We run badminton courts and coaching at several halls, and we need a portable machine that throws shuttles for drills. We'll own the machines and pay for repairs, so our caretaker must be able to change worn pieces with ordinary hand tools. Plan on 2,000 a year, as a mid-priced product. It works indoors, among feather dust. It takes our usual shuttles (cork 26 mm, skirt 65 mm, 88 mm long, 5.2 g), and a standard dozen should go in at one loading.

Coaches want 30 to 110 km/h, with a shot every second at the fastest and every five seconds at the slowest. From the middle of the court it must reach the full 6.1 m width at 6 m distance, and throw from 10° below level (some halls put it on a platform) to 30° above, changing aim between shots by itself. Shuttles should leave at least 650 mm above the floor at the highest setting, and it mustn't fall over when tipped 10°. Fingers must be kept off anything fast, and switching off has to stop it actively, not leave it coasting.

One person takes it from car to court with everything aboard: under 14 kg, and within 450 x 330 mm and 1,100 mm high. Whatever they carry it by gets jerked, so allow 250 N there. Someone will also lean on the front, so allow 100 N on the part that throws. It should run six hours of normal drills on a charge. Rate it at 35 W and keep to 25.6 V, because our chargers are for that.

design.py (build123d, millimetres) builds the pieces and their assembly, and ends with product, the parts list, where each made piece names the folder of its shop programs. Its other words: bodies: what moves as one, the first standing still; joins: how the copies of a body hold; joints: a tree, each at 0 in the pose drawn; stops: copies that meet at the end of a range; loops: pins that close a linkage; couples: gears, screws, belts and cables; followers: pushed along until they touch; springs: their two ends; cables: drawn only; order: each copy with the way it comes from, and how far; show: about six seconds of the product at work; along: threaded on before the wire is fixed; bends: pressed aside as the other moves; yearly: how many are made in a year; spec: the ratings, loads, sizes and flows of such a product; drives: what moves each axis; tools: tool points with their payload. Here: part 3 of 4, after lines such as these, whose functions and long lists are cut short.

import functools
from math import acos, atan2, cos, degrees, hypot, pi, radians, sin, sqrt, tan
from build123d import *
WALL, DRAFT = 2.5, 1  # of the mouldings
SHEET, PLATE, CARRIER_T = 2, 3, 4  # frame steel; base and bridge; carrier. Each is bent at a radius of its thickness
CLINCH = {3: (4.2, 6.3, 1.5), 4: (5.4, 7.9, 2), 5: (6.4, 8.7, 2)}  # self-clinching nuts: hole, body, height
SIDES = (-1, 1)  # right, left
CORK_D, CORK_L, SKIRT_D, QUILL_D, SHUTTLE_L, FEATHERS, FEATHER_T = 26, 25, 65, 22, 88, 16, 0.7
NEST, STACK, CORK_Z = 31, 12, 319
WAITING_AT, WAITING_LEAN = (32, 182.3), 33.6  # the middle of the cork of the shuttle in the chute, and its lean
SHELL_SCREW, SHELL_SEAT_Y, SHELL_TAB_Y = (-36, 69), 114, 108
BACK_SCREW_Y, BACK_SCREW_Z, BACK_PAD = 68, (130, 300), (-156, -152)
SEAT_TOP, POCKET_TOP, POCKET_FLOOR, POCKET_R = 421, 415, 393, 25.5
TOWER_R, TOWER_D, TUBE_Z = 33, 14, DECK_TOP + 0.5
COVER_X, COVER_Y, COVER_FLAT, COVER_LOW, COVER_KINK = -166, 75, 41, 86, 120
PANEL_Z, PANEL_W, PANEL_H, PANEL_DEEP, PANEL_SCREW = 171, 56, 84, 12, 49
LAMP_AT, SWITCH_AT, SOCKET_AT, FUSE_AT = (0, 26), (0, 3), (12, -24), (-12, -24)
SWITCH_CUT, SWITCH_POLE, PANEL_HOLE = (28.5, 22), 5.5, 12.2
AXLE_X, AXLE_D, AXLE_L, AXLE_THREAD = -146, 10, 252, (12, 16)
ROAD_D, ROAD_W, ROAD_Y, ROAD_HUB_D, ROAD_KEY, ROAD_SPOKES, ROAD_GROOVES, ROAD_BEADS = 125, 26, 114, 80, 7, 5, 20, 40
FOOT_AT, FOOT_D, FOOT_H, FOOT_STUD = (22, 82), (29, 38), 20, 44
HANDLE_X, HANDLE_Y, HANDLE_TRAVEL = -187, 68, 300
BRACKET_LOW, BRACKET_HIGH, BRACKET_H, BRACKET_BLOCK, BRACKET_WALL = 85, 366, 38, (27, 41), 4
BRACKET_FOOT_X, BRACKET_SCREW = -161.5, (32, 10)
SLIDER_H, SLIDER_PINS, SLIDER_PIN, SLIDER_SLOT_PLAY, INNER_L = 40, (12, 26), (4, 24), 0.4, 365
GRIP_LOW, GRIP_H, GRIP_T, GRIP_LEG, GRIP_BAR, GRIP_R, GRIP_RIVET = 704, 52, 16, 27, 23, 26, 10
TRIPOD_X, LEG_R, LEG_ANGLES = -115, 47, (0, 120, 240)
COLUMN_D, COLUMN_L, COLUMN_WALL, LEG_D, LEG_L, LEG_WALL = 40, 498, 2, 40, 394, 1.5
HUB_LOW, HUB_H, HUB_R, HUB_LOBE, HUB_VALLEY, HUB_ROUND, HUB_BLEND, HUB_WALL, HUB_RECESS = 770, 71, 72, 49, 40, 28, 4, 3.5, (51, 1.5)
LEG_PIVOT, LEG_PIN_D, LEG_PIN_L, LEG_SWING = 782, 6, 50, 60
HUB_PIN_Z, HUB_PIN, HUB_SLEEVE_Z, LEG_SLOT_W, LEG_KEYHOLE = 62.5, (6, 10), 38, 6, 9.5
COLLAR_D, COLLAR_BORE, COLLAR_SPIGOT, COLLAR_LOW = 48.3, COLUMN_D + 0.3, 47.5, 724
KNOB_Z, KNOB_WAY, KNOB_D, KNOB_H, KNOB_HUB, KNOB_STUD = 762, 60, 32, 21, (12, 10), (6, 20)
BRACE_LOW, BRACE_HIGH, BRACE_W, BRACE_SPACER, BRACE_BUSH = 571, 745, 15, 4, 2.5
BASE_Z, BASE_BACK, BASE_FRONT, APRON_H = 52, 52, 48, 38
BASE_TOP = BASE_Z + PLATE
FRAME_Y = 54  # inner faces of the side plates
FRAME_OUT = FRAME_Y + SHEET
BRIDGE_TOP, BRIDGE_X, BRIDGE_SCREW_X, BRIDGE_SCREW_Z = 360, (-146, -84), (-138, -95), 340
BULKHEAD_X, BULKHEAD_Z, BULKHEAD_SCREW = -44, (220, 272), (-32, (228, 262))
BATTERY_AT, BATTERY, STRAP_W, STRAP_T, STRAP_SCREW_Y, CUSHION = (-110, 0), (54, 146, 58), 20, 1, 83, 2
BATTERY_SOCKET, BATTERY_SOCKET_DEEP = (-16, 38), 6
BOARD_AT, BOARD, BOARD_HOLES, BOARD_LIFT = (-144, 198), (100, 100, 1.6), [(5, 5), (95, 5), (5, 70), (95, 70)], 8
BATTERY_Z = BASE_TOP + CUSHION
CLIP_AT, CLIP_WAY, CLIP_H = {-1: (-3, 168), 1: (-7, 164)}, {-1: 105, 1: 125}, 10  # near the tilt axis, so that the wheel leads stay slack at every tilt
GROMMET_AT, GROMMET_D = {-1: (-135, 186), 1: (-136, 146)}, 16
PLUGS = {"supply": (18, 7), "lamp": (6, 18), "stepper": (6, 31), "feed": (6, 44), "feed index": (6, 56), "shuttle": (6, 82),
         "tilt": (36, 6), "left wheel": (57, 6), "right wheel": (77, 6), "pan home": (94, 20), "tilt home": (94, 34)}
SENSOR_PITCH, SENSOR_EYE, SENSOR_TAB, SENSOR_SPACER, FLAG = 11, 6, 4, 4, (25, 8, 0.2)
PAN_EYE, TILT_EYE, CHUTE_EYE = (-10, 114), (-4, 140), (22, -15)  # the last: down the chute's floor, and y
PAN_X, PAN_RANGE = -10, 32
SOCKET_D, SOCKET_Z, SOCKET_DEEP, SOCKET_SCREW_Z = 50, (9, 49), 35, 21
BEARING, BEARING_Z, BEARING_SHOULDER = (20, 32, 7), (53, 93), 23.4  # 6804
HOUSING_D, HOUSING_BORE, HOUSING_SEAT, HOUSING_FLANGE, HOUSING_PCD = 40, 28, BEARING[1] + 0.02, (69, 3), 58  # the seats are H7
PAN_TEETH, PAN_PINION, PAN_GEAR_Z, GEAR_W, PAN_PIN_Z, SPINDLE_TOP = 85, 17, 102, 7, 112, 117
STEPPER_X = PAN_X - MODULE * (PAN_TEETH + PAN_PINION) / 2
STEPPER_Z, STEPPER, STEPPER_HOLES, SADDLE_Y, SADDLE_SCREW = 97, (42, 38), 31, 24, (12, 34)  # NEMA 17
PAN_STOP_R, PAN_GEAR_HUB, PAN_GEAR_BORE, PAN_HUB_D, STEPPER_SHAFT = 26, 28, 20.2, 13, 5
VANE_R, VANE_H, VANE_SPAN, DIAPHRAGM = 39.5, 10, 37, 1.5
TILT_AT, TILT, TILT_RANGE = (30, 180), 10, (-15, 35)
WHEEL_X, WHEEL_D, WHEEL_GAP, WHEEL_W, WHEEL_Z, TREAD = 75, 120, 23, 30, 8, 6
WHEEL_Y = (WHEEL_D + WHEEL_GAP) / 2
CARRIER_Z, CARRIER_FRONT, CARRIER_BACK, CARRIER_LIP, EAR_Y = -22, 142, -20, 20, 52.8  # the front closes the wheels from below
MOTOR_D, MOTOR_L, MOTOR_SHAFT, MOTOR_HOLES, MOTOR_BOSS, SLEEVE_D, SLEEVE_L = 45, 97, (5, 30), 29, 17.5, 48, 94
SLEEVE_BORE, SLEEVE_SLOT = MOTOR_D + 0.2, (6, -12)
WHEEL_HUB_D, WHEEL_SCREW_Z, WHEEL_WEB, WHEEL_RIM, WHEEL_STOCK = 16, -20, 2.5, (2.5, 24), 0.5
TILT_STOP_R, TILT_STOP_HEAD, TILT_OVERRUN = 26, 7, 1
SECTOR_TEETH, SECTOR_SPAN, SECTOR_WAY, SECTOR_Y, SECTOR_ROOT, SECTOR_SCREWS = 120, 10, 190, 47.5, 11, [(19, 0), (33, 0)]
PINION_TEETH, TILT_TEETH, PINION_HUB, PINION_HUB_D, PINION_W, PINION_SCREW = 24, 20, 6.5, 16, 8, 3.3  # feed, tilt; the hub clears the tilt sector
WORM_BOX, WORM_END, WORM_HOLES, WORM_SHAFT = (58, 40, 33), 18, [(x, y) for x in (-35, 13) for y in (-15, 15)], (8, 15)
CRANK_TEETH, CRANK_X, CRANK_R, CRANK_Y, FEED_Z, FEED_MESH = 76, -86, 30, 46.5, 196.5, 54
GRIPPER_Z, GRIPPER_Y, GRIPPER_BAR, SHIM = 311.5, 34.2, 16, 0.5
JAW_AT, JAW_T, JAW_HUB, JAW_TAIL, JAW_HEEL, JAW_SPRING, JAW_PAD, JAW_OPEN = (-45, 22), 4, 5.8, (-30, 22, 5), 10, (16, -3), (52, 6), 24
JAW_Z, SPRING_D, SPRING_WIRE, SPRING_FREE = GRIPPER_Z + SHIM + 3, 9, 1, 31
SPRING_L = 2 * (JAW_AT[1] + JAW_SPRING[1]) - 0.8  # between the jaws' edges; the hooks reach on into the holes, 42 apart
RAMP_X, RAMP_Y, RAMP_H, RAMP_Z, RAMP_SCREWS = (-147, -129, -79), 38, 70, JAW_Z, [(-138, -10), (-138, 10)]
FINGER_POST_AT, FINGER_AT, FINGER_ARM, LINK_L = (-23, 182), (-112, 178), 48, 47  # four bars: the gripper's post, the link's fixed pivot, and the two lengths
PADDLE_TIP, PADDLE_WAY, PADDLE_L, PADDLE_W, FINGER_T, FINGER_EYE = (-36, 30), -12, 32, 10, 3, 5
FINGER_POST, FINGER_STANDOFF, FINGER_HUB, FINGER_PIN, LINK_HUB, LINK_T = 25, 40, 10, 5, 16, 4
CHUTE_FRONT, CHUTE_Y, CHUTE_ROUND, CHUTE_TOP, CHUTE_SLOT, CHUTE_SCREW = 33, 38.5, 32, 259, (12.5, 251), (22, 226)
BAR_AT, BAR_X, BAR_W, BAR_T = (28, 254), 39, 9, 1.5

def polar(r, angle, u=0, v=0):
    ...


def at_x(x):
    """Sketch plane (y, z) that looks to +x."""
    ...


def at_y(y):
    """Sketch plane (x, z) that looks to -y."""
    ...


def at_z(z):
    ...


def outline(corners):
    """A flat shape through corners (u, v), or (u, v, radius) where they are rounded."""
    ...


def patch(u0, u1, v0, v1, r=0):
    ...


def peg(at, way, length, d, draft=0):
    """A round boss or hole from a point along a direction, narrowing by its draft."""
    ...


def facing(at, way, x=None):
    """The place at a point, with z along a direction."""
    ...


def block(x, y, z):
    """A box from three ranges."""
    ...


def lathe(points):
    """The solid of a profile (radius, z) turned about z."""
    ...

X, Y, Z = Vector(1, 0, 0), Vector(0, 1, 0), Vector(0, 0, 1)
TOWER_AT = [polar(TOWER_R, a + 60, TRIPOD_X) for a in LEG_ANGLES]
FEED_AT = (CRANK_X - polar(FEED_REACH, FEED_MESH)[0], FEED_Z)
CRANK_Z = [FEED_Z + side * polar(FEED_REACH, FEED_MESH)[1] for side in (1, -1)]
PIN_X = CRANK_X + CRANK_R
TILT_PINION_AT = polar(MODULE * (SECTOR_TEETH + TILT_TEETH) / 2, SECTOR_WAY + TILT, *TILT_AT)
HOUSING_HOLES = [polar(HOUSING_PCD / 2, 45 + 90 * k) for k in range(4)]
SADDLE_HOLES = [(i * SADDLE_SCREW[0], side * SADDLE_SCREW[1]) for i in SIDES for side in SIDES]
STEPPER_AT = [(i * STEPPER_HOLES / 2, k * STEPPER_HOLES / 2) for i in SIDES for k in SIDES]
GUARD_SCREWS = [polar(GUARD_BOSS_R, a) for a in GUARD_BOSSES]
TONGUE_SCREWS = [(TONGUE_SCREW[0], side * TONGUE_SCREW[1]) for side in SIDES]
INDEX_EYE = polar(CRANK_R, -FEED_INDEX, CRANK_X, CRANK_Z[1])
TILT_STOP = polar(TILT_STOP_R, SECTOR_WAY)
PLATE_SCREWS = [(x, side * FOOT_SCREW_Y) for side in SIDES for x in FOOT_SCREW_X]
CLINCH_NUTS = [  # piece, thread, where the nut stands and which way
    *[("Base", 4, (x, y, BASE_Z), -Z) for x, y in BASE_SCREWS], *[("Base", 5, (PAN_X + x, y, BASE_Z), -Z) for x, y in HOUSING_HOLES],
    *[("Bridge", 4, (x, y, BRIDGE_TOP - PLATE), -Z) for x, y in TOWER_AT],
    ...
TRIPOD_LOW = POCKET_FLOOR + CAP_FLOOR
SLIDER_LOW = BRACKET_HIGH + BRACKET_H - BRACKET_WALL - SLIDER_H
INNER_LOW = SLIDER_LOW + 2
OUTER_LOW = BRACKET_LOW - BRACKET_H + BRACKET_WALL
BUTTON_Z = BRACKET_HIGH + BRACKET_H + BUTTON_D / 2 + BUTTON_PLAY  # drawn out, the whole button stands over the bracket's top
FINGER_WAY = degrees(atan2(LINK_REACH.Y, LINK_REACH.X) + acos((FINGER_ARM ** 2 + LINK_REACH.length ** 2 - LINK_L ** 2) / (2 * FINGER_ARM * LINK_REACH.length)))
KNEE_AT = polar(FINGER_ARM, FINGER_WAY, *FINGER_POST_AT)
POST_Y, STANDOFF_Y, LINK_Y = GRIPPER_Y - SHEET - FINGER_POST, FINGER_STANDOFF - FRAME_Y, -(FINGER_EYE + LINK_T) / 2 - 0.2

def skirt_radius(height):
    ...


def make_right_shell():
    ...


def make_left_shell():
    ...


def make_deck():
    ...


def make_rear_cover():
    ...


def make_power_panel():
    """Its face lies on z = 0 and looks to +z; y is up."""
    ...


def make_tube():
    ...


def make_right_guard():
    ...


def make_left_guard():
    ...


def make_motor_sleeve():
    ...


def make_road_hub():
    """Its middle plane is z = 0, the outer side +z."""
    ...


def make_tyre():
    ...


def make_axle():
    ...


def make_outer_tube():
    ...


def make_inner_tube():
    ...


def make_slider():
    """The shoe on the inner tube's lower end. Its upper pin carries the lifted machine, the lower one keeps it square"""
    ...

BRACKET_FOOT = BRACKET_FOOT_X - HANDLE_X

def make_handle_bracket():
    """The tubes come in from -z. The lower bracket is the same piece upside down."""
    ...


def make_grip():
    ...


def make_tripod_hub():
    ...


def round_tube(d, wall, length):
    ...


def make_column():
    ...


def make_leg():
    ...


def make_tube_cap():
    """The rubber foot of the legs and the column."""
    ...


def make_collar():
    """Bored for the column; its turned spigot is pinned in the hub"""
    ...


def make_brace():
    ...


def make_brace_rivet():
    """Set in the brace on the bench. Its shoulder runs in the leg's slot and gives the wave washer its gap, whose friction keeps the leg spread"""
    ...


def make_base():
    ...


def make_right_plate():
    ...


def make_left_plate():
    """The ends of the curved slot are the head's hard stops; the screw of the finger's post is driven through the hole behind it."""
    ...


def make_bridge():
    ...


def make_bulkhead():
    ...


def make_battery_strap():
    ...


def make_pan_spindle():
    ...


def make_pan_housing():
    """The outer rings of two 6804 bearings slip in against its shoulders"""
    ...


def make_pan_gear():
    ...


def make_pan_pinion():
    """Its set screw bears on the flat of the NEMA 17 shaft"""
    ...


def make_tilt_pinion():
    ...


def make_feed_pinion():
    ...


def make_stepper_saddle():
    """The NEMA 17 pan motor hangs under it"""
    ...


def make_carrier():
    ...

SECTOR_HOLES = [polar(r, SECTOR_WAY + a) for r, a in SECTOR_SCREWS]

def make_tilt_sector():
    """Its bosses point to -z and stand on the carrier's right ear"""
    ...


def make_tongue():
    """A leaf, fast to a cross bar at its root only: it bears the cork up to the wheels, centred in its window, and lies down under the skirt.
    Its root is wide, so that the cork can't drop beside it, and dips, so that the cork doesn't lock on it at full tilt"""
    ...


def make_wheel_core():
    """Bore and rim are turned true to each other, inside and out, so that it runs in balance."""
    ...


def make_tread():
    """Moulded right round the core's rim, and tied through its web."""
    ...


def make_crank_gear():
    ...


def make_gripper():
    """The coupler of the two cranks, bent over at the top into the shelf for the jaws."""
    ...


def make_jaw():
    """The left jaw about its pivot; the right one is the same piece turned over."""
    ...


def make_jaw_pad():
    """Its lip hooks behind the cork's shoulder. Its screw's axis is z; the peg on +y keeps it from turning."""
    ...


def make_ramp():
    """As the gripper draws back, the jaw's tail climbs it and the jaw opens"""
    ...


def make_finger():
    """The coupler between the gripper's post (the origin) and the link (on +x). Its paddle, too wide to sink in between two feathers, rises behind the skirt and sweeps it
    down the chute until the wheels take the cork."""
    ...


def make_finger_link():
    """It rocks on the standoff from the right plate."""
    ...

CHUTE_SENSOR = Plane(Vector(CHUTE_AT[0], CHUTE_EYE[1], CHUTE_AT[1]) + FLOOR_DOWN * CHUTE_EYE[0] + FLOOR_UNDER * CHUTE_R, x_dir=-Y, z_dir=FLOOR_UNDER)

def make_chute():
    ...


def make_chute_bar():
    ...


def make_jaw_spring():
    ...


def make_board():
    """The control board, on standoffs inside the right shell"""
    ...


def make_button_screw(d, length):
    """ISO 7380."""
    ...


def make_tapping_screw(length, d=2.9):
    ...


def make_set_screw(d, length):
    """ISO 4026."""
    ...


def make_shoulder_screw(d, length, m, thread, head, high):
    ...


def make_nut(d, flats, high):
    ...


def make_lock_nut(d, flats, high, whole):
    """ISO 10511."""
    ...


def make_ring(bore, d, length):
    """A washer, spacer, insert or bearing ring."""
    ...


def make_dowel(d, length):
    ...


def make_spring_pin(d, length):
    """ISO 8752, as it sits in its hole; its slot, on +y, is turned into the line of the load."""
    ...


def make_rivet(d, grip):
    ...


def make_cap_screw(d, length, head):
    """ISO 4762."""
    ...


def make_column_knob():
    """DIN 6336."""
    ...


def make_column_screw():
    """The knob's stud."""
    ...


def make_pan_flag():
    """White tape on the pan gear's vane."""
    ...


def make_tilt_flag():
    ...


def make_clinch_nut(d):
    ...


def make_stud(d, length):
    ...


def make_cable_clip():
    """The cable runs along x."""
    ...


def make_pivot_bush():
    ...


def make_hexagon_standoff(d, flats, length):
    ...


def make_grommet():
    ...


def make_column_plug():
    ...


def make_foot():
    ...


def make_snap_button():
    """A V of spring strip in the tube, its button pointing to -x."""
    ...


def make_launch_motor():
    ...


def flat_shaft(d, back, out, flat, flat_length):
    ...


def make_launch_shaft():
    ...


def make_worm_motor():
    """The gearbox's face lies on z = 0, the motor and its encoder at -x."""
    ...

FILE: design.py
def make_worm_shaft():
    return flat_shaft(WORM_SHAFT[0], WORM_BOX[2] - 2.1, WORM_SHAFT[1], 7, 12)


def make_stepper():
    side, length = STEPPER
    with BuildPart() as motor:
        extrude(patch(-side / 2, side / 2, -side / 2, side / 2), -length)
        chamfer(motor.edges().filter_by(Axis.Z), 4)
        add(peg((0, 0, 0), Z, 2, 22))
        add([peg((0, 0, 2), -Z, length, 5.1), *(peg((x, y, 0), -Z, 4.5, 3) for x, y in STEPPER_AT)], mode=Mode.SUBTRACT)
    return motor.part


def make_stepper_shaft():
    return flat_shaft(STEPPER_SHAFT, STEPPER[1] - 2.1, 20, 4.5, 15)


def make_battery():
    """Its keyed sockets are sunk in its top: output on the left, charge on the right."""
    (x, y), top = BATTERY_SOCKET, BATTERY[2]
    with BuildPart() as pack:
        extrude(at_y(BATTERY[1] / 2) * patch(-BATTERY[0] / 2, BATTERY[0] / 2, 0, top, 10), BATTERY[1])
        for side in SIDES:
            extrude(at_z(top) * Pos(x, side * y) * outline([(-3, -6), (3, -6), (3, 4), (1, 6), (-3, 6)]), -BATTERY_SOCKET_DEEP, mode=Mode.SUBTRACT)
    return pack.part


def make_cushion():
    with BuildPart() as cushion:
        extrude(patch(-STRAP_W / 2, STRAP_W / 2, -60, 60), 1.5 * CUSHION)
    return cushion.part


def make_sensor():
    """It looks to -z through a hole in the plate."""
    with BuildPart() as sensor:
        add([block((-6, 6), (-5, 5), (0, 7)), block((6, SENSOR_PITCH + 4), (-4, 4), (0, SENSOR_TAB))])
        add([peg((SENSOR_PITCH, 0, 0), Z, SENSOR_TAB, 3.2), peg((0, 0, 0), Z, 1, 5)], mode=Mode.SUBTRACT)
    return sensor.part


def make_rocker_switch():
    with BuildPart() as switch:
        extrude(patch(-15.5, 15.5, -12.5, 12.5, 1), 2.2)
        add([block((-14.15, 14.15), (-10.9, 10.9), (-17, 0)), *(block((x - 0.4, x + 0.4), (side * SWITCH_POLE - 3.15, side * SWITCH_POLE + 3.15), (-26, -17)) for x in (-10, 0, 10) for side in SIDES)])
        add([block((-8, 8), (side * 10.9, side * 11.6), (-2, -6)) for side in SIDES])
        extrude(at_y(9) * outline([(-12, 2.2), (12, 2.2), (12, 2.8), (0, 3.6), (-12, 6)]), 18)
    return switch.part


def panel_fitting(head, high, length, tags):
    """A round fitting with an M12 neck and solder tags."""
    with BuildPart() as fitting:
        add(lathe([(0, -length), (6, -length), (6, 0), (head / 2, 0), (head / 2, high, 0.8), (0, high)]))
        add([block((x - 0.25, x + 0.25), (-1.4, 1.4), (-length - 4.5, -length)) for x in tags])
    return fitting.part


def make_lamp():
    with BuildPart() as lamp:
        add(panel_fitting(14, 2, 16, (-3, 3)))
        add(lathe([(0, 2), (5, 2), (5, 4.5, 2.4), (0, 4.5)]))
    return lamp.part


def make_charge_socket():
    with BuildPart() as socket:
        add(panel_fitting(18, 5, 14, (-4, 4)))
        add(block((8, 15), (-2.5, 2.5), (2, 4)))  # the dust cap's tab
    return socket.part


def make_fuse_holder():
    with BuildPart() as holder:
        add(panel_fitting(18, 5, 22, (-3, 3)))
        add(block((-15, -8), (-2.5, 2.5), (2, 4)))
    return holder.part


def make_shuttle():
    """The cork's tip is the origin, the feathers point to +z."""
    r, step = CORK_D / 2, 360 / FEATHERS
    with BuildPart() as shuttle:
        add(lathe([(0, 0), (r, 0, r - 0.02), (r, CORK_L), (QUILL_D / 2, CORK_L), (SKIRT_D / 2, SHUTTLE_L), (SKIRT_D / 2 - FEATHER_T, SHUTTLE_L), (skirt_radius(NEST) - FEATHER_T, NEST), (0, NEST)]))
        gaps = [[(-0.5 * skirt_radius(z) * pi / FEATHERS, z) for z in span] for span in ((NEST + 1, 42), (43.5, 54))]
        shapes = [[*gap, *((-y, z) for y, z in reversed(gap))] for gap in gaps] + [[(0, 60), (0.8, 79), (6, SHUTTLE_L + 0.5), (-6, SHUTTLE_L + 0.5), (-0.8, 79)]]
        cuts = [Solid.extrude((at_x(skirt_radius(s[0][1]) - 3) * outline(s)).face(), X * 16) for s in shapes]
        add([Rot(0, 0, (k + 0.5) * step) * cut for k in range(FEATHERS) for cut in cuts], mode=Mode.SUBTRACT)
    return shuttle.part


def make_standoff():
    with BuildPart() as standoff:
        add(round_tube(4.2, 0.6, BOARD_LIFT + SHEET))
    return standoff.part

# ---------------------------------------------------------------- places
def heading(angle):
    """A direction in the side view."""
    return Vector(cos(radians(angle)), 0, sin(radians(angle)))


def spot(place, x=0, y=0, z=0):
    return list((place * Pos(x, y, z)).position)


UNDER = Rot(180, 0, 0)
HEAD = Pos(TILT_AT[0], 0, TILT_AT[1]) * Rot(0, -TILT, 0)
MOTOR_AT = [HEAD * Pos(WHEEL_X, side * WHEEL_Y, CARRIER_Z - CARRIER_T) for side in SIDES]
WHEEL_AT = [HEAD * Pos(WHEEL_X, side * WHEEL_Y, WHEEL_Z) for side in SIDES]
SECTOR_AT = HEAD * facing((0, -SECTOR_Y, 0), Y, heading(SECTOR_WAY))
HALF_TOOTH = 180 / PINION_TEETH
TILT_SCREW_WAY = SECTOR_WAY + TILT - 180 + 7 * 180 / TILT_TEETH  # an odd number of half teeth from the mesh
TILT_MOTOR = facing((TILT_PINION_AT[0], -FRAME_OUT, TILT_PINION_AT[1]), Y, X)
FEED_MOTOR = facing((FEED_AT[0], FRAME_OUT, FEED_AT[1]), -Y, -Z)
TILT_SHAFT = TILT_MOTOR * Rot(0, 0, -TILT_SCREW_WAY)
FEED_SHAFT = FEED_MOTOR * Rot(0, 0, 180 + HALF_TOOTH)
PAN_MOTOR = Pos(STEPPER_X, 0, STEPPER_Z)
PANEL = facing((COVER_X, 0, PANEL_Z), -X, -Y)
BOARD_PLACE = facing((BOARD_AT[0], -FRAME_OUT - BOARD_LIFT, BOARD_AT[1]), -Y, X)
SENSOR_AT = [facing((PAN_EYE[0], SENSOR_SPACER + SENSOR_TAB - FRAME_Y, PAN_EYE[1]), -Y, -X), facing((TILT_EYE[0], -FRAME_OUT, TILT_EYE[1]), -Y, Z),
             facing((INDEX_EYE[0], FRAME_OUT, INDEX_EYE[1]), Y, -Z), CHUTE_SENSOR.location]
ROAD_AT = [facing((AXLE_X, side * ROAD_Y, ROAD_D / 2), Y * side, X * -side) for side in SIDES]
HANDLE_AT = [Pos(HANDLE_X, side * HANDLE_Y, 0) for side in SIDES]
BRACKET_AT = [Pos(HANDLE_X, 0, BRACKET_HIGH), Pos(HANDLE_X, 0, BRACKET_LOW) * UNDER]
LEG_SIDE = [Pos(TRIPOD_X, 0, 0) * Rot(0, 0, a) for a in LEG_ANGLES]
SLOT_EDGE = sqrt(LEG_D ** 2 - LEG_SLOT_W ** 2) / 2
BRACE_Y = LEG_D / 2 + BRACE_SPACER + 0.5
KNOB_AT = facing((*polar(COLUMN_D / 2 + KNOB_STUD[1], KNOB_WAY, TRIPOD_X), KNOB_Z), (*polar(1, KNOB_WAY), 0))
PAD_AT = [Pos(JAW_AT[0] + JAW_PAD[0], side * (JAW_AT[1] + JAW_PAD[1]), JAW_Z + JAW_T / 2) * Rot(0, 0, 90 - 90 * side) for side in SIDES]
FINGER_PLACE = facing((FINGER_POST_AT[0], 0, FINGER_POST_AT[1]), -Y, heading(FINGER_WAY))

LINK_PLACE = facing((FINGER_AT[0], LINK_Y, FINGER_AT[1]), -Y, (KNEE_AT[0] - FINGER_AT[0], 0, KNEE_AT[1] - FINGER_AT[1]))
CLIP_PLACE = {side: facing((x, side * FRAME_OUT, z), Y * side, heading(CLIP_WAY[side])) for side, (x, z) in CLIP_AT.items()}

if __name__ == "__main__":
    m3x6, m3x8, m4x6, m4x8, m4x10, m4x12, m5x8, m5x10 = (make_button_screw(*size) for size in ((3, 6), (3, 8), (4, 6), (4, 8), (4, 10), (4, 12), (5, 8), (5, 10)))
    small_pivot, small_lock_nut = make_shoulder_screw(FINGER_PIN, 6, 4, 8, 9, 4), make_lock_nut(4, 7, 3.2, 5)
    tapping, pivot_screw, lock_nut = make_tapping_screw(9.5), make_shoulder_screw(8, 12, 6, 11, 13, 5.5), make_lock_nut(6, 10, 5.2, 7)
    shuttle, worm_motor, worm_shaft, jaw, sensor = make_shuttle(), make_worm_motor(), make_worm_shaft(), make_jaw(), make_sensor()
    assembly = Compound(children=[
        Location() * make_base(),  # Base-1
        Location() * make_right_plate(),  # Right plate-1
        Location() * make_left_plate(),  # Left plate-1
        Location() * make_bridge(),  # Bridge-1
        *[facing(at, way) * make_clinch_nut(d) for _, d, at, way in CLINCH_NUTS if d == 3],  # M3 clinch nut
        *[facing(at, way) * make_clinch_nut(d) for _, d, at, way in CLINCH_NUTS if d == 4],  # M4 clinch nut
        *[facing(at, way) * make_clinch_nut(d) for _, d, at, way in CLINCH_NUTS if d == 5],  # M5 clinch nut
        Location() * make_bulkhead(),  # Bulkhead-1
        *[Pos(x, y, BASE_Z) * UNDER * m4x8 for x, y in PLATE_SCREWS],  # Plate screw
        *[facing((x, side * (FRAME_OUT + PLATE), BRIDGE_SCREW_Z), Y * side) * m4x8 for side in SIDES for x in BRIDGE_SCREW_X],  # Bridge screw
        *[facing((BULKHEAD_SCREW[0], side * FRAME_OUT, z), Y * side) * m4x6 for side in SIDES for z in BULKHEAD_SCREW[1]],  # Bulkhead screw

        Pos(PAN_X, 0, 0) * make_pan_spindle(),  # Pan spindle-1
        facing((PAN_X + COLUMN_D / 2 + 5.1, 0, SOCKET_SCREW_Z), X) * make_set_screw(5, 5),  # Socket screw-1
        Pos(PAN_X, 0, 0) * make_pan_housing(),  # Pan housing-1
        *[Pos(PAN_X + x, y, BASE_TOP + HOUSING_FLANGE[1]) * m5x8 for x, y in HOUSING_HOLES],  # Housing screw
        *[Pos(PAN_X, 0, z) * make_ring(BEARING[0], 23.8, BEARING[2]) for z in BEARING_Z],  # Bearing inner ring
        *[Pos(PAN_X, 0, z) * make_ring(24.3, BEARING[1], BEARING[2]) for z in BEARING_Z],  # Bearing outer ring
        Pos(PAN_X, 0, PAN_GEAR_Z) * make_pan_gear(),  # Pan gear-1
        Pos(PAN_X, 0, PAN_GEAR_Z) * make_pan_flag(),  # Pan flag-1
        facing((PAN_X, -PAN_GEAR_HUB / 2, PAN_PIN_Z), Y, Z) * make_spring_pin(4, PAN_GEAR_HUB),  # Pan gear pin-1
        Pos(STEPPER_X, 0, BASE_TOP) * make_stepper_saddle(),  # Stepper saddle-1
        *[Pos(STEPPER_X + x, y, BASE_TOP + SHEET) * m4x8 for x, y in SADDLE_HOLES],  # Saddle screw
        PAN_MOTOR * make_stepper(),  # Pan motor-1
        PAN_MOTOR * make_stepper_shaft(),  # Pan shaft-1
        *[PAN_MOTOR * Pos(x, y, SHEET) * m3x6 for x, y in STEPPER_AT],  # Pan motor screw
        Pos(STEPPER_X, 0, PAN_GEAR_Z - 0.5) * make_pan_pinion(),  # Pan pinion-1
        facing((STEPPER_X + 6, 0, PAN_GEAR_Z - 0.5 + PINION_W + PINION_SCREW), X) * make_set_screw(3, 4),  # Pan pinion screw-1

        HEAD * make_carrier(),  # Carrier-1
        *[facing((TILT_AT[0], side * FRAME_Y, TILT_AT[1]), Y * -side) * make_pivot_bush() for side in SIDES],  # Pivot bush
        *[facing((TILT_AT[0], side * EAR_Y, TILT_AT[1]), Y * side) * pivot_screw for side in SIDES],  # Pivot screw
        *[facing((TILT_AT[0], side * (EAR_Y - CARRIER_T), TILT_AT[1]), Y * -side) * lock_nut for side in SIDES],  # Pivot nut
        SECTOR_AT * make_tilt_sector(),  # Tilt sector-1
        SECTOR_AT * Rot(0, 0, -16) * Pos(hypot(TILT_EYE[0] - TILT_AT[0], TILT_EYE[1] - TILT_AT[1]), 0, 0) * Rot(0, 0, 90) * make_tilt_flag(),  # Tilt flag-1
        *[HEAD * facing((x, -EAR_Y, z), Y) * make_stud(4, 15) for x, z in SECTOR_HOLES],  # Sector stud
        *[SECTOR_AT * Pos(*polar(r, a), 3) * small_lock_nut for r, a in SECTOR_SCREWS],  # Sector nut
        HEAD * facing((TILT_STOP[0], EAR_Y, TILT_STOP[1]), Y) * make_cap_screw(4, 6, TILT_STOP_HEAD),  # Tilt stop-1
        HEAD * facing((TILT_STOP[0], EAR_Y - CARRIER_T, TILT_STOP[1]), -Y) * make_clinch_nut(4),  # Stop nut-1
        TILT_MOTOR * worm_motor,  # Tilt motor-1
        TILT_SHAFT * worm_shaft,  # Tilt shaft-1
        FEED_MOTOR * worm_motor,  # Feed motor-1
        FEED_SHAFT * worm_shaft,  # Feed shaft-1
        *[place * Pos(x, y, SHEET) * m4x6 for place in (TILT_MOTOR, FEED_MOTOR) for x, y in WORM_HOLES],  # Gear motor screw
        TILT_SHAFT * Pos(0, 0, 2.5) * make_tilt_pinion(),  # Tilt pinion-1
        FEED_SHAFT * Pos(0, 0, 2.5) * make_feed_pinion(),  # Feed pinion-1
        *[place * facing((PINION_HUB_D / 2, 0, 2.5 + PINION_SCREW), X) * make_set_screw(3, 5) for place in (TILT_SHAFT, FEED_SHAFT)],  # Pinion screw
        *[place * make_launch_motor() for place in MOTOR_AT],  # Launch motor
        *[place * make_launch_shaft() for place in MOTOR_AT],  # Launch shaft
        *[place * make_motor_sleeve() for place in MOTOR_AT],  # Motor sleeve
        *[place * Pos(0, k * MOTOR_HOLES / 2, CARRIER_T) * m4x10 for place in MOTOR_AT for k in SIDES],  # Launch motor screw
        *[place * make_wheel_core() for place in WHEEL_AT],  # Wheel core
        *[place * make_tread() for place in WHEEL_AT],  # Tread
        *[place * facing((7, 0, WHEEL_SCREW_Z), X) * make_set_screw(4, 5) for place in WHEEL_AT],  # Wheel screw
        MOTOR_AT[0] * Pos(0, 0, CARRIER_T) * make_right_guard(),  # Right guard-1
        MOTOR_AT[1] * Pos(0, 0, CARRIER_T) * make_left_guard(),  # Left guard-1
        *[place * Pos(x, -side * y, 0) * UNDER * tapping for side, place in zip(SIDES, MOTOR_AT) for x, y in GUARD_SCREWS],  # Guard screw
        HEAD * make_tongue(),  # Tongue-1
        *[HEAD * Pos(*at, CARRIER_Z - CARRIER_T) * UNDER * tapping for at in TONGUE_SCREWS],  # Tongue screw

        *[facing((CRANK_X, CRANK_Y, z), -Y, X) * make_crank_gear() for z in CRANK_Z],  # Crank gear
        *[facing((CRANK_X, FRAME_Y, z), -Y) * pivot_screw for z in CRANK_Z],  # Crank screw
        *[facing((CRANK_X, FRAME_OUT, z), Y) * lock_nut for z in CRANK_Z],  # Crank nut
        Location() * make_gripper(),  # Gripper-1
        *[facing((PIN_X, GRIPPER_Y + SHIM, z), Y) * make_shoulder_screw(6, 12, 5, 9.5, 10, 4.5) for z in CRANK_Z],  # Crank pin
        *[facing((PIN_X, GRIPPER_Y, z), Y) * make_ring(5.06, 10, SHIM) for z in CRANK_Z],  # Crank pin shim
        *[facing((PIN_X, GRIPPER_Y - SHEET, z), -Y) * make_lock_nut(5, 8, 4.7, 6.2) for z in CRANK_Z],  # Crank pin nut
        *[Pos(JAW_AT[0], side * JAW_AT[1], JAW_Z) * Rot(90 - 90 * side, 0, 0) * jaw for side in SIDES],  # Jaw
        *[Pos(JAW_AT[0], side * JAW_AT[1], GRIPPER_Z + SHIM) * small_pivot for side in SIDES],  # Jaw screw
        *[Pos(JAW_AT[0], side * JAW_AT[1], GRIPPER_Z) * make_ring(4.06, 8, SHIM) for side in SIDES],  # Jaw shim
        *[Pos(JAW_AT[0], side * JAW_AT[1], GRIPPER_Z - SHEET) * UNDER * small_lock_nut for side in SIDES],  # Jaw nut
        *[place * make_jaw_pad() for place in PAD_AT],  # Jaw pad
        *[place * Pos(0, 0, -JAW_T) * UNDER * tapping for place in PAD_AT],  # Pad screw
        facing((JAW_AT[0] + JAW_SPRING[0], -SPRING_L / 2, JAW_Z), Y) * make_jaw_spring(),  # Jaw spring-1
        *[facing((0, side * FRAME_Y, RAMP_Z), Y * -side, X) * make_ramp() for side in SIDES],  # Ramp
        *[facing((x, side * FRAME_OUT, RAMP_Z + z), Y * side) * tapping for side in SIDES for x, z in RAMP_SCREWS],  # Ramp screw
        FINGER_PLACE * Pos(0, 0, -POST_Y) * UNDER * make_hexagon_standoff(4, 7, FINGER_POST),  # Finger post-1
        FINGER_PLACE * Pos(0, 0, -GRIPPER_Y) * UNDER * m4x8,  # Post screw-1
        FINGER_PLACE * Pos(0, 0, -POST_Y) * make_shoulder_screw(FINGER_PIN, FINGER_HUB, 4, 8, 9, 4),  # Finger pin-1
        FINGER_PLACE * make_finger(),  # Finger-1
        LINK_PLACE * make_finger_link(),  # Finger link-1
        FINGER_PLACE * Pos(FINGER_ARM, 0, -FINGER_EYE / 2 - 0.2) * UNDER * make_ring(3.2, 9, 0.8),  # Link washer-1
        FINGER_PLACE * Pos(FINGER_ARM, 0, -FINGER_EYE / 2 - 1) * UNDER * tapping,  # Link screw-1
        facing((FINGER_AT[0], STANDOFF_Y, FINGER_AT[1]), Y) * make_shoulder_screw(8, LINK_HUB, 6, 11, 13, 5.5),  # Finger pivot-1
        facing((FINGER_AT[0], -FRAME_Y, FINGER_AT[1]), Y) * make_hexagon_standoff(6, 10, FINGER_STANDOFF),  # Finger standoff-1
        facing((FINGER_AT[0], -FRAME_OUT, FINGER_AT[1]), -Y) * make_button_screw(6, 10),  # Standoff screw-1
        Location() * make_chute(),  # Chute-1
        *[facing((BULKHEAD_X, side * CHUTE_SCREW[0], CHUTE_SCREW[1]), -X) * tapping for side in SIDES],  # Chute screw
        Location() * make_chute_bar(),  # Chute bar-1
        *[facing((BAR_AT[0], side * (CHUTE_Y + BAR_T), BAR_AT[1]), Y * side) * m3x8 for side in SIDES],  # Bar screw
        *[facing((BAR_AT[0], side * (CHUTE_Y - WALL - 0.07), BAR_AT[1]), Y * -side) * make_lock_nut(3, 5.5, 2.4, 4) for side in SIDES],  # Bar nut

        Pos(*BATTERY_AT, BATTERY_Z) * make_battery(),  # Battery-1
        *[Pos(*BATTERY_AT, z) * make_cushion() for z in (BATTERY_Z - 1.5 * CUSHION, BATTERY_Z + BATTERY[2])],  # Battery cushion
        Pos(*BATTERY_AT, BASE_TOP) * make_battery_strap(),  # Battery strap-1
        *[Pos(BATTERY_AT[0], side * STRAP_SCREW_Y, BASE_TOP + STRAP_T) * m4x6 for side in SIDES],  # Strap screw
        BOARD_PLACE * make_board(),  # Board-1
        *[BOARD_PLACE * Pos(x, y, -BOARD_LIFT - SHEET) * make_standoff() for x, y in BOARD_HOLES],  # Board standoff
        *[BOARD_PLACE * Pos(x, y, BOARD[2]) * m3x6 for x, y in BOARD_HOLES],  # Board screw
        *[place * sensor for place in SENSOR_AT],  # Sensor
        *[place * Pos(SENSOR_PITCH, 0, SENSOR_TAB) * m3x8 for place in SENSOR_AT[1:3]],  # Sensor screw
        SENSOR_AT[0] * Pos(SENSOR_PITCH, 0, SENSOR_TAB) * make_ring(3.2, 6, SENSOR_SPACER),  # Pan sensor spacer-1
        SENSOR_AT[0] * Pos(SENSOR_PITCH, 0, 0) * UNDER * make_button_screw(3, 12),  # Pan sensor screw-1
        SENSOR_AT[3] * Pos(SENSOR_PITCH, 0, SENSOR_TAB) * tapping,  # Chute sensor screw-1
        *[facing((GROMMET_AT[side][0], side * FRAME_OUT, GROMMET_AT[side][1]), Y * side) * make_grommet() for side in SIDES],  # Grommet
        *[CLIP_PLACE[side] * make_cable_clip() for side in SIDES],  # Cable clip
        PANEL * make_power_panel(),  # Power panel-1
        *[PANEL * Pos(0, side * PANEL_SCREW, -PANEL_DEEP) * UNDER * tapping for side in SIDES],  # Panel screw
        PANEL * Pos(*SWITCH_AT) * make_rocker_switch(),  # Main switch-1
        PANEL * Pos(*LAMP_AT) * make_lamp(),  # Power lamp-1
        PANEL * Pos(*SOCKET_AT) * make_charge_socket(),  # Charge socket-1
        PANEL * Pos(*FUSE_AT) * make_fuse_holder(),  # Fuse holder-1
        *[PANEL * Pos(*at, -2) * UNDER * make_nut(12, 14, 2) for at in (LAMP_AT, SOCKET_AT, FUSE_AT)],  # Panel nut

        Location() * make_right_shell(),  # Right shell-1
        Location() * make_left_shell(),  # Left shell-1
        *[facing((SHELL_SCREW[0], side * SHELL_SEAT_Y, SHELL_SCREW[1]), Y * side) * m4x12 for side in SIDES],  # Shell screw
        Location() * make_rear_cover(),  # Rear cover-1
        *[facing((BACK_PAD[0] - WALL, side * BACK_SCREW_Y, z), -X) * m4x12 for side in SIDES for z in BACK_SCREW_Z],  # Cover screw
        Location() * make_deck(),  # Deck-1
        *[Pos(*at, BRIDGE_TOP + WALL) * m4x8 for at in TOWER_AT],  # Deck screw
        Pos(0, 0, TUBE_Z) * make_tube(),  # Tube-1
        *[Pos(0, 0, CORK_Z + k * NEST) * shuttle for k in range(STACK)],  # Shuttle
        Pos(WAITING_AT[0], 0, WAITING_AT[1]) * Rot(0, -WAITING_LEAN, 0) * Pos(0, 0, -CORK_D / 2) * shuttle,  # Waiting shuttle-1

        facing((AXLE_X, 0, ROAD_D / 2), Y) * make_axle(),  # Axle-1
        *[place * make_road_hub() for place in ROAD_AT],  # Road hub
        *[place * make_tyre() for place in ROAD_AT],  # Tyre
        *[facing((AXLE_X, side * AXLE_L / 2, ROAD_D / 2), Y * side) * make_ring(5.3, 15, 1.2) for side in SIDES],  # Axle washer
        *[facing((AXLE_X, side * (AXLE_L / 2 + 1.2), ROAD_D / 2), Y * side) * m5x10 for side in SIDES],  # Axle screw
        *[Pos(FOOT_AT[0], side * FOOT_AT[1], 0) * make_foot() for side in SIDES],  # Foot
        *[Pos(FOOT_AT[0], side * FOOT_AT[1], BASE_TOP) * make_nut(6, 10, 5.2) for side in SIDES],  # Foot nut
        *[place * make_handle_bracket() for place in BRACKET_AT],  # Handle bracket
        *[place * facing((BRACKET_FOOT - WALL, side * BRACKET_SCREW[0], BRACKET_SCREW[1]), -X) * m5x8 for place in BRACKET_AT for side in SIDES],  # Bracket screw
        *[place * Pos(0, 0, OUTER_LOW) * make_outer_tube() for place in HANDLE_AT],  # Outer tube
        *[place * Pos(0, 0, INNER_LOW) * make_inner_tube() for place in HANDLE_AT],  # Inner tube
        *[place * Pos(0, 0, SLIDER_LOW) * make_slider() for place in HANDLE_AT],  # Slider
        *[place * facing((0, -SLIDER_PIN[1] / 2, SLIDER_LOW + z), Y) * make_dowel(*SLIDER_PIN) for place in HANDLE_AT for z in SLIDER_PINS],  # Slider pin
        *[place * Pos(0, 0, BUTTON_Z) * make_snap_button() for place in HANDLE_AT],  # Snap button
        Pos(HANDLE_X, 0, GRIP_LOW) * make_grip(),  # Grip-1
        *[place * facing((GRIP_T / 2, 0, GRIP_LOW + GRIP_RIVET), X) * make_rivet(3, GRIP_T) for place in HANDLE_AT],  # Grip rivet

        Pos(TRIPOD_X, 0, TRIPOD_LOW) * make_column(),  # Column-1
        Pos(TRIPOD_X, 0, POCKET_FLOOR) * make_tube_cap(),  # Column cap-1
        Pos(TRIPOD_X, 0, TRIPOD_LOW + COLUMN_L) * make_column_plug(),  # Column plug-1
        Pos(TRIPOD_X, 0, HUB_LOW) * make_tripod_hub(),  # Tripod hub-1
        facing((TRIPOD_X - COLLAR_BORE / 2 - 0.3, 0, HUB_LOW + HUB_PIN_Z), -X, Y) * make_spring_pin(*HUB_PIN),  # Collar pin-1
        KNOB_AT * make_column_screw(),  # Column screw-1
        KNOB_AT * make_column_knob(),  # Column knob-1
        Pos(TRIPOD_X, 0, COLLAR_LOW) * make_collar(),  # Collar-1
        *[place * Pos(LEG_R, 0, TRIPOD_LOW) * make_leg() for place in LEG_SIDE],  # Leg
        *[place * Pos(LEG_R, 0, POCKET_FLOOR) * make_tube_cap() for place in LEG_SIDE],  # Leg cap
        *[place * facing((LEG_R, -LEG_PIN_L / 2, LEG_PIVOT), Y) * make_dowel(LEG_PIN_D, LEG_PIN_L) for place in LEG_SIDE],  # Leg pin
        *[place * facing((0, BRACE_Y, BRACE_HIGH), Y, (LEG_R, 0, BRACE_LOW - BRACE_HIGH)) * make_brace() for place in LEG_SIDE],  # Brace
        *[place * facing((0, COLLAR_D / 2, BRACE_HIGH), Y) * make_ring(4.1, 6, BRACE_BUSH) for place in LEG_SIDE],  # Brace bush
        *[place * facing((0, COLLAR_D / 2 + BRACE_BUSH, BRACE_HIGH), Y) * m4x6 for place in LEG_SIDE],  # Brace screw
        *[place * facing((LEG_R, SLOT_EDGE, BRACE_LOW), Y) * make_ring(5.3, 10, BRACE_SPACER) for place in LEG_SIDE],  # Brace spacer
        *[place * facing((LEG_R, SLOT_EDGE + BRACE_SPACER, BRACE_LOW), Y) * make_ring(5.3, 10, 0.5) for place in LEG_SIDE],  # Brace washer
        *[place * facing((LEG_R, BRACE_Y, BRACE_LOW), Y) * make_brace_rivet() for place in LEG_SIDE],  # Brace rivet
    ])


# ---------------------------------------------------------------- product
def some(name, *numbers):
    return [f"{name}-{n}" for n in numbers]


def every(name, count):
    return some(name, *range(1, count + 1))


def one(*names, n=1):
    return [f"{name}-{n}" for name in names]


def put(copies, way=None, travel=20):
    return {"put": copies, "from": list(way), "travel": travel} if way else {"put": copies}


def group(name, steps, way, travel):
    return [{"group": name, "steps": steps}, put(["@" + name], way, travel)]


def made(material, finish, *names, **words):
    return {name: {"folder": name.lower().replace(" ", "_"), "material": material, "finish": finish, **words} for name in names}


def standard(size, *names, **words):
    return {name: {"bought": size, **words} for name in names}


def unit(name, sold_as, material, finish, grams, **words):
    return {name: {"bought": sold_as, "material": material, "finish": finish, "grams": grams, **words}}


def thread(male, d, start, end, pitch=None):
    return {"male": male, "d": d, "pitch": pitch or {3: 0.5, 4: 0.7, 5: 0.8, 6: 1, 12: 1}[d], "from": list(start), "to": list(end)}


def hinge(name, on, moves, at, axis, **words):
    return {"name": name, "type": "hinge", "on": on, "moves": moves, "at": list(at), "axis": list(axis), **words}


def slide(name, on, moves, at, travel, **words):
    return {"name": name, "type": "slide", "on": on, "moves": moves, "at": list(at), "axis": [0, 0, 1], "range": travel, **words}


def cable(d, *points, finish="black rubber"):
    """A point is (x, y, z) on the body, or comes from end()."""
    return {"d": d, "finish": finish, "through": [p if isinstance(p[0], str) else ["body", list(p)] for p in points]}


def end(at, way, body="body"):
    return [body, list(at), list(way)]


def plug(name, dx=0):
    u, v = PLUGS[name]
    return end(spot(BOARD_PLACE, u + dx, v, BOARD[2]), Y)


def eye(side, k):
    """The k-th place in a grommet; every cable runs toward the board."""
    x, z = polar(4.2, 360 / 9 * k, *GROMMET_AT[side]) if k else GROMMET_AT[side]
    return end((x, side * (FRAME_Y + SHEET / 2), z), -Y)


def tag(at, across, deep, way):
    """A solder tag behind the power panel."""
    return end(spot(PANEL, at[0] + across, at[1], -deep), way)


def pole(side, across, way):
    """A tag of the main switch: the lower pole or the upper one; on at -10, common at 0, off at 10."""
    return tag((SWITCH_AT[0], SWITCH_AT[1] + side * SWITCH_POLE), across, 26, way)


def pack(side, pin, way):
    """A pin in one of the battery's sockets."""
    return end((BATTERY_AT[0] + BATTERY_SOCKET[0], side * BATTERY_SOCKET[1] + 2.5 * pin, BATTERY_Z + BATTERY[2] - BATTERY_SOCKET_DEEP), way)


def wheel_lead(side):
    """From the motor under the carrier, and in a slack loop to the clip on the side plate."""
    motor = MOTOR_AT[SIDES.index(side)]
    return [end(spot(motor, -MOTOR_D / 2, 0, SLEEVE_SLOT[1]), heading(180 + TILT), "head"), end(spot(motor, -38, -5 * side, -16), heading(235 + TILT), "head"),
            end((17, side * 64, 131), heading(150)), end(spot(CLIP_PLACE[side], 0, 0, CLIP_H), heading(CLIP_WAY[side]))]


def clinched(piece=None):
    """The clinch nuts of a piece, or of all: copy, piece and way."""
    nuts = [(f"M{d} clinch nut-{sum(nut[1] == d for nut in CLINCH_NUTS[:k])}", name, way) for k, (name, d, _, way) in enumerate(CLINCH_NUTS, 1)]
    return [nut for nut in nuts if piece in (None, nut[1])]


def with_nuts(piece):
    return [put([f"{piece}-1"]), *(put([copy], way, 6) for copy, _, way in clinched(piece))]


SHELL_GREY, TRIM_GREY, BLACK, BLACK_PAINT = "#47484b plastic", "#333436 plastic", "#161617 plastic", "#161617 paint"
DARK, RED = {"finish": "blackened steel"}, "red plastic"
LAUNCH_MOTOR = "DC motor 45 x 97, 24 V 35 W, 6500 rpm, 0.05 N m, with Hall speed sensor"
TILT_GEAR_MOTOR = "worm gear motor 58 x 40, 24 V 15 W, 60 rpm, 1 N m, self-locking, with encoder"
FEED_GEAR_MOTOR = "worm gear motor 58 x 40, 24 V 20 W, 260 rpm, 0.3 N m"
STEPPER_MOTOR = "stepper motor NEMA 17, 42 x 38, D shaft 5 x 20, 0.42 N m, 1.2 A"
STAR_KNOB = "star knob 32, M6x20 stud, DIN 6336"
WORM_THREADS = [thread(False, 4, (x, y, 0), (x, y, -6)) for x, y in WORM_HOLES]
HEAD_UP, HANDS = Vector(*heading(90 + TILT)), ("right", "left")
LEG_WAYS = [Vector(*polar(1, a + 90)) for a in LEG_ANGLES]

pieces = {
    **made("ABS", SHELL_GREY, "Right shell", "Left shell"),
    **made("ABS", TRIM_GREY, "Deck", "Rear cover", "Right guard", "Left guard"),
    **made("ABS", BLACK, "Power panel", "Motor sleeve", "Grip", "Chute"),
    **made("PA6-GF30", BLACK, "Handle bracket", "Tripod hub", "Tilt sector", "Pan gear"),
    **made("PA6", BLACK, "Ramp", "Finger link"),
    **made("acetal (POM)", BLACK, "Crank gear", "Jaw", "Finger", "Slider"),
    **made("acetal (POM)", BLACK, "Tongue", flexible=True),
    **made("PC", "clear", "Tube"),
    **made("PA6", "#b4b5b7 plastic", "Road hub"),
    **made("TPU", "#a4a5a7 plastic", "Tread"),
    **made("TPU", "black rubber", "Jaw pad"),
    **made("rubber", "black rubber", "Tyre"),
    **made("rubber", "black rubber", "Leg cap", "Column cap", folder="tube_cap"),
    **made("steel DC01", BLACK_PAINT, "Base", "Right plate", "Left plate", "Bridge", "Bulkhead", "Battery strap", "Stepper saddle", "Gripper", "Chute bar", "Brace"),
    **made("mild steel S235", BLACK_PAINT, "Column", "Collar"),
    **made("aluminium 5052-H32", BLACK_PAINT, "Carrier"),
    **made("aluminium 6063-T6", BLACK_PAINT, "Outer tube", "Leg"),
    **made("aluminium 6063-T6", "#161617 anodised", "Inner tube"),
    **made("aluminium 6061-T6", "#161617 anodised", "Pan housing"),
    **made("aluminium A380", "aluminium", "Wheel core"),
    **made("free-cutting steel 11SMnPb30", "zinc steel", "Pan spindle", "Axle"),
    **made("free-cutting steel 11SMnPb30", "blackened steel", "Pan pinion", "Tilt pinion", "Feed pinion"),
    **made("cold-heading steel C10C", "blackened steel", "Brace rivet", set=True),
    **made("spring steel", "blackened steel", "Jaw spring"),
    **made("FR4", "green plastic", "Board"),
    # The set screws of pinions and wheels, and the screws on the head, the feeder and the axle, have a locking patch.
    **standard("ISO7380 M3x6", "Pan motor screw", "Board screw"), **standard("ISO7380 M3x8", "Bar screw", "Sensor screw", finish="zinc steel"), **standard("ISO7380 M3x12", "Pan sensor screw"),
    **standard("ISO7380 M4x6", "Bulkhead screw", "Gear motor screw", "Strap screw", "Brace screw", **DARK),
    **standard("ISO7380 M4x8", "Plate screw", "Bridge screw", "Saddle screw", "Deck screw", "Post screw", **DARK), **standard("ISO7380 M4x10", "Launch motor screw", **DARK),
    **standard("ISO7380 M4x12", "Shell screw", finish="zinc steel"), **standard("ISO7380 M4x12", "Cover screw", **DARK),
    **standard("ISO7380 M5x8", "Bracket screw", "Housing screw", **DARK), **standard("ISO7380 M5x10", "Axle screw", finish="zinc steel"), **standard("ISO7380 M6x10", "Standoff screw"),

    **{f"M{d} clinch nut": {"bought": f"CLINCH M{d}"} for d in CLINCH}, **standard("CLINCH M4", "Stop nut"), **standard("STUD M4x15", "Sector stud"), **standard("ISO4762 M4x6", "Tilt stop", **DARK),
    **standard("TAPPING 2.9x9.5", "Guard screw", "Tongue screw", "Pad screw", "Ramp screw", "Chute screw", "Chute sensor screw", "Link screw", "Panel screw", **DARK),
    **standard("ISO4026 M3x4", "Pan pinion screw"), **standard("ISO4026 M3x5", "Pinion screw"), **standard("ISO4026 M4x5", "Wheel screw"),
    **standard("ISO4026 M5x5", "Socket screw", **DARK),
    **standard("ISO7040 M6", "Pivot nut", "Crank nut"), **standard("ISO7040 M5", "Crank pin nut"), **standard("ISO10511 M4", "Jaw nut", "Sector nut"),
    **standard("ISO10511 M3", "Bar nut", **DARK), **standard("ISO4032 M6", "Foot nut"),
    **standard("ISO2338 {}x{}".format(*SLIDER_PIN), "Slider pin"),
    **unit("Pan gear pin", f"slotted spring pin ISO 8752 4 x {PAN_GEAR_HUB}, heavy duty", "spring steel", "blackened steel", 1.7),
    **unit("Collar pin", "slotted spring pin ISO 8752 {} x {}, heavy duty".format(*HUB_PIN), "spring steel", "blackened steel", 1.3),
    **unit("Leg pin", f"grooved pin {LEG_PIN_D} x {LEG_PIN_L}, ISO 8740, steel", "steel", "blackened steel", 11),
    **standard(f"RIVET 3x{GRIP_T}", "Grip rivet"), **standard("DIN137 M5", "Brace washer", **DARK),
    **standard("STANDOFF M3x10", "Board standoff"), **standard("BEARING 6804", "Bearing inner ring", "Bearing outer ring"),
    **unit("Pivot screw", "shoulder screw 8 x 12, M6, ISO 7379, 12.9", "alloy steel", "blackened steel", 12, threads=[thread(True, 6, (0, 0, 0), (0, 0, -11))]),
    **unit("Crank screw", "shoulder screw 8 x 12, M6, ISO 7379, 12.9", "alloy steel", "blackened steel", 12, threads=[thread(True, 6, (0, 0, 0), (0, 0, -11))]),
    **unit("Crank pin", "shoulder screw 6 x 12, M5, ISO 7379, 12.9", "alloy steel", "zinc steel", 6.5, threads=[thread(True, 5, (0, 0, 0), (0, 0, -9.5))]),
    **unit("Finger pivot", "shoulder screw 8 x 16, M6, ISO 7379, 12.9", "alloy steel", "blackened steel", 13.5, threads=[thread(True, 6, (0, 0, 0), (0, 0, -11))]),
    **unit("Jaw screw", "shoulder screw 5 x 6, M4, 12.9", "alloy steel", "blackened steel", 3.5, threads=[thread(True, 4, (0, 0, 0), (0, 0, -8))]),
    **unit("Finger pin", "shoulder screw 5 x 10, M4, 12.9", "alloy steel", "blackened steel", 4, threads=[thread(True, 4, (0, 0, 0), (0, 0, -8))]),
    **unit("Jaw shim", "shim ring 4 x 8 x 0.5, steel, DIN 988", "steel strip, cold rolled", "steel", 0.15),
    **unit("Crank pin shim", "shim ring 5 x 10 x 0.5, steel, DIN 988", "steel strip, cold rolled", "steel", 0.23),
    **unit("Link washer", "large washer M3, 3.2 x 9 x 0.8, ISO 7093", "steel", "zinc steel", 0.35),
    **unit("Pan sensor spacer", "round spacer M3 x 4, bore 3.2, outside 6, nylon", "pa6", BLACK, 0.1),
    **{name: unit(name, "self-adhesive white vinyl tape 25 x 8 x 0.2", "pvc", "white plastic", 0.05)[name] for name in ("Pan flag", "Tilt flag")},
    **unit("Column knob", STAR_KNOB, "pa6, glass-filled", BLACK, 9),
    **unit("Column screw", STAR_KNOB, "steel", "blackened steel", 7.3, threads=[thread(True, KNOB_STUD[0], (0, 0, 0), (0, 0, -KNOB_STUD[1]))]),
    **unit("Pivot bush", "flanged plain bush 8 x 10 x 7.5, flange 15, plastic", "filled pa6 with solid lubricant", "dark grey plastic", 0.45),
    **unit("Finger post", "hexagon spacer M4 x 25, tapped at both ends, 7 across flats, brass", "brass", "nickel", 7, threads=[thread(False, 4, (0, 0, z), (0, 0, abs(z - 10))) for z in (0, FINGER_POST)]),
    **unit("Finger standoff", "hexagon spacer M6 x 40, tapped at both ends, 10 across flats, brass", "brass", "nickel", 22, threads=[thread(False, 6, (0, 0, z), (0, 0, abs(z - 15))) for z in (0, FINGER_STANDOFF)]),
    **unit("Cable clip", "self-adhesive standoff clip for a 3.5 mm lead", "nylon", BLACK, 0.5),
    **unit("Axle washer", "large washer M5, 5.3 x 15 x 1.2, ISO 7093", "steel", "zinc steel", 1.5),
    **unit("Brace bush", "spacer sleeve 4.1 x 6 x 2.5, steel", "steel", "blackened steel", 0.3),
    **unit("Brace spacer", "spacer ring 5.3 x 10 x 4, nylon", "nylon", BLACK, 0.3),
    **unit("Panel nut", "thin panel nut M12x1, hexagon 14, 2 thick, brass", "brass", "nickel", 1, threads=[thread(False, 12, (0, 0, 0), (0, 0, 2))]),
    **unit("Grommet", "rubber grommet for a 16 mm hole, 16 x 12, 2 mm panel", "rubber", "black rubber", 1.2),
    **unit("Column plug", "tube end plug or cap, plug for tube dia. 40 x 1-2.5", "polyethylene", BLACK, 7.1),
    **unit("Snap button", "tube snap button 6 mm, single, for 10 mm tube", "spring steel", "zinc steel", 2, flexible=True),
    **unit("Foot", "conical rubber foot 38 x 20 on a steel stud M6 x 44", "rubber on a steel stud", "black rubber", 32, threads=[thread(True, 6, (0, 0, FOOT_H + FOOT_STUD), (0, 0, FOOT_H))]),
    **unit("Launch motor", LAUNCH_MOTOR, "steel", "zinc steel", 560, threads=[thread(False, 4, (0, side * MOTOR_HOLES / 2, 0), (0, side * MOTOR_HOLES / 2, -7)) for side in SIDES]),
    **unit("Launch shaft", LAUNCH_MOTOR, "steel", "steel", 20),
    **unit("Tilt motor", TILT_GEAR_MOTOR, "zinc and steel", "zinc steel", 370, threads=WORM_THREADS), **unit("Tilt shaft", TILT_GEAR_MOTOR, "steel", "steel", 18),
    **unit("Feed motor", FEED_GEAR_MOTOR, "zinc and steel", "zinc steel", 360, threads=WORM_THREADS), **unit("Feed shaft", FEED_GEAR_MOTOR, "steel", "steel", 18),
    **unit("Pan motor", STEPPER_MOTOR, "steel", "blackened steel", 270, threads=[thread(False, 3, (x, y, 0), (x, y, -4.5)) for x, y in STEPPER_AT]),
    **unit("Pan shaft", STEPPER_MOTOR, "steel", "steel", 9),
    **unit("Battery", "lithium iron phosphate battery pack 25.6 V 4 Ah, 8 cells 26700, with protection board, thermistor, output socket, and a charge socket behind a 3 A fuse and a blocking diode",
           "cells in shrink sleeve", "blue plastic", 820),
    **unit("Battery cushion", "self-adhesive foam strip 20 x 3", "foam", "black rubber", 1),
    **unit("Sensor", "reflective optical sensor 3.3 V, 3 leads", "plastic", BLACK, 2),
    **unit("Main switch", "rectangular rocker switch 31 x 25, cut-out 28.5 x 22, 2-pole changeover, 16 A", "nylon", BLACK, 13),
    **unit("Power lamp", "signal lamp M12 with a green LED, 24 V 0.2 W", "plastic", "#35c24a plastic", 5, threads=[thread(True, 12, (0, 0, 0), (0, 0, -12))]),
    **unit("Charge socket", "DC panel socket 5.5 x 2.5, M12, 30 V 5 A, with dust cap", "nylon", BLACK, 6, threads=[thread(True, 12, (0, 0, 0), (0, 0, -12))]),
    **unit("Fuse holder", "panel fuse holder 5 x 20, M12, with fuse 10 A", "nylon", BLACK, 7, threads=[thread(True, 12, (0, 0, 0), (0, 0, -12))]),
    **unit("Shuttle", "badminton shuttlecock", "cork and feathers", "white plastic", 5.2, prop=True),
    **unit("Waiting shuttle", "badminton shuttlecock", "cork and feathers", "white plastic", 5.2, prop=True),
}

bodies = {
    "spindle": one("Pan spindle", "Socket screw", "Pan gear", "Pan gear pin", "Pan flag") + every("Bearing inner ring", 2),
    "body": one("Base", "Right plate", "Left plate", "Bridge", "Bulkhead", "Pan housing", "Stepper saddle", "Pan motor", "Tilt motor", "Feed motor", "Chute", "Chute bar", "Battery", "Finger pivot",
                "Finger standoff", "Standoff screw", "Pan sensor spacer", "Pan sensor screw", "Chute sensor screw",
                "Battery strap", "Board", "Power panel", "Main switch", "Power lamp", "Charge socket", "Fuse holder", "Right shell", "Left shell", "Rear cover", "Deck", "Tube", "Waiting shuttle", "Axle")
            + [copy for copy, _, _ in clinched()]
            + [c for count, names in (
                (2, ("Bearing outer ring", "Pivot bush", "Crank screw", "Crank nut", "Ramp", "Chute screw", "Bar screw", "Bar nut", "Battery cushion", "Strap screw", "Grommet", "Panel screw", "Shell screw", "Cable clip",
                     "Axle washer", "Axle screw", "Foot", "Foot nut", "Sensor screw", "Handle bracket", "Outer tube")),
                (3, ("Panel nut", "Deck screw")), (8, ("Gear motor screw",)), (STACK, ("Shuttle",)),
                (4, ("Plate screw", "Bridge screw", "Bulkhead screw", "Housing screw", "Saddle screw", "Pan motor screw", "Ramp screw", "Board standoff", "Board screw", "Sensor",
                     "Cover screw", "Bracket screw"))) for name in names for c in every(name, count)],
    "pan pinion": one("Pan shaft", "Pan pinion", "Pan pinion screw"),
    "head": one("Carrier", "Tilt sector", "Right guard", "Left guard", "Tongue", "Tilt flag", "Tilt stop", "Stop nut") + every("Launch motor screw", 4) + every("Guard screw", 6)
            + [c for name in ("Pivot screw", "Pivot nut", "Sector stud", "Sector nut", "Launch motor", "Motor sleeve", "Tongue screw") for c in every(name, 2)],
    "tilt pinion": one("Tilt shaft", "Tilt pinion", "Pinion screw"),
    **{f"{hand} wheel": one("Launch shaft", "Wheel core", "Tread", "Wheel screw", n=n) for n, hand in enumerate(HANDS, 1)},
    "feed pinion": ["Feed shaft-1", "Feed pinion-1", "Pinion screw-2"],
    "upper crank": ["Crank gear-1"], "lower crank": ["Crank gear-2"],
    "gripper": one("Gripper", "Finger post", "Post screw", "Finger pin", "Jaw spring") + [c for name in ("Crank pin", "Crank pin shim", "Crank pin nut", "Jaw screw", "Jaw shim", "Jaw nut") for c in every(name, 2)],
    "finger": ["Finger-1"], "link": one("Finger link", "Link washer", "Link screw"),
    **{f"{hand} jaw": one("Jaw", "Jaw pad", "Pad screw", n=n) for n, hand in enumerate(HANDS, 1)},
    **{f"{hand} road wheel": one("Road hub", "Tyre", n=n) for n, hand in enumerate(HANDS, 1)},
    "handle": ["Grip-1"] + every("Slider pin", 4) + [c for name in ("Inner tube", "Slider", "Snap button", "Grip rivet") for c in every(name, 2)],
    "column": one("Column", "Column cap", "Column plug"),
    "hub": one("Tripod hub", "Collar pin", "Column screw", "Column knob", "Collar") + [c for name in ("Leg pin", "Brace bush", "Brace screw") for c in every(name, 3)],
    **{f"leg {n}": one("Leg", "Leg cap", n=n) for n in (1, 2, 3)},
    **{f"brace {n}": one("Brace", "Brace spacer", "Brace washer", "Brace rivet", n=n) for n in (1, 2, 3)},
}

order = [
    *with_nuts("Base"), put(["Pan housing-1"], Z), put(every("Housing screw", 4), Z),
    # Both bearings are pressed by their inner rings; the outer ones slip into the housing, the lower one with retaining compound.
    *group("spindle", [put(["Pan spindle-1"]), put(["Socket screw-1"], X), put(one("Bearing inner ring", "Bearing outer ring"), Z, 70)], -Z, 70),
    put(one("Bearing inner ring", "Bearing outer ring", n=2), Z, 30),
    *group("pan drive", [put(["Stepper saddle-1"]), put(one("Pan motor", "Pan shaft"), -Z, 70), put(every("Pan motor screw", 4), Z), put(["Pan pinion-1"], Z), put(["Pan pinion screw-1"], X)], Z, 70),
    put(every("Saddle screw", 4), Z), *group("pan gear", [put(["Pan gear-1"]), put(["Pan flag-1"], (*polar(1, 270 + VANE_SPAN / 2), 0))], Z, 25), put(["Pan gear pin-1"], Y, 30),
    *group("battery", [put(["Battery-1"]), put(["Battery cushion-1"], -Z), put(["Battery cushion-2"], Z)], Z, 70), put(["Battery strap-1"], Z, 70), put(every("Strap screw", 2), Z),
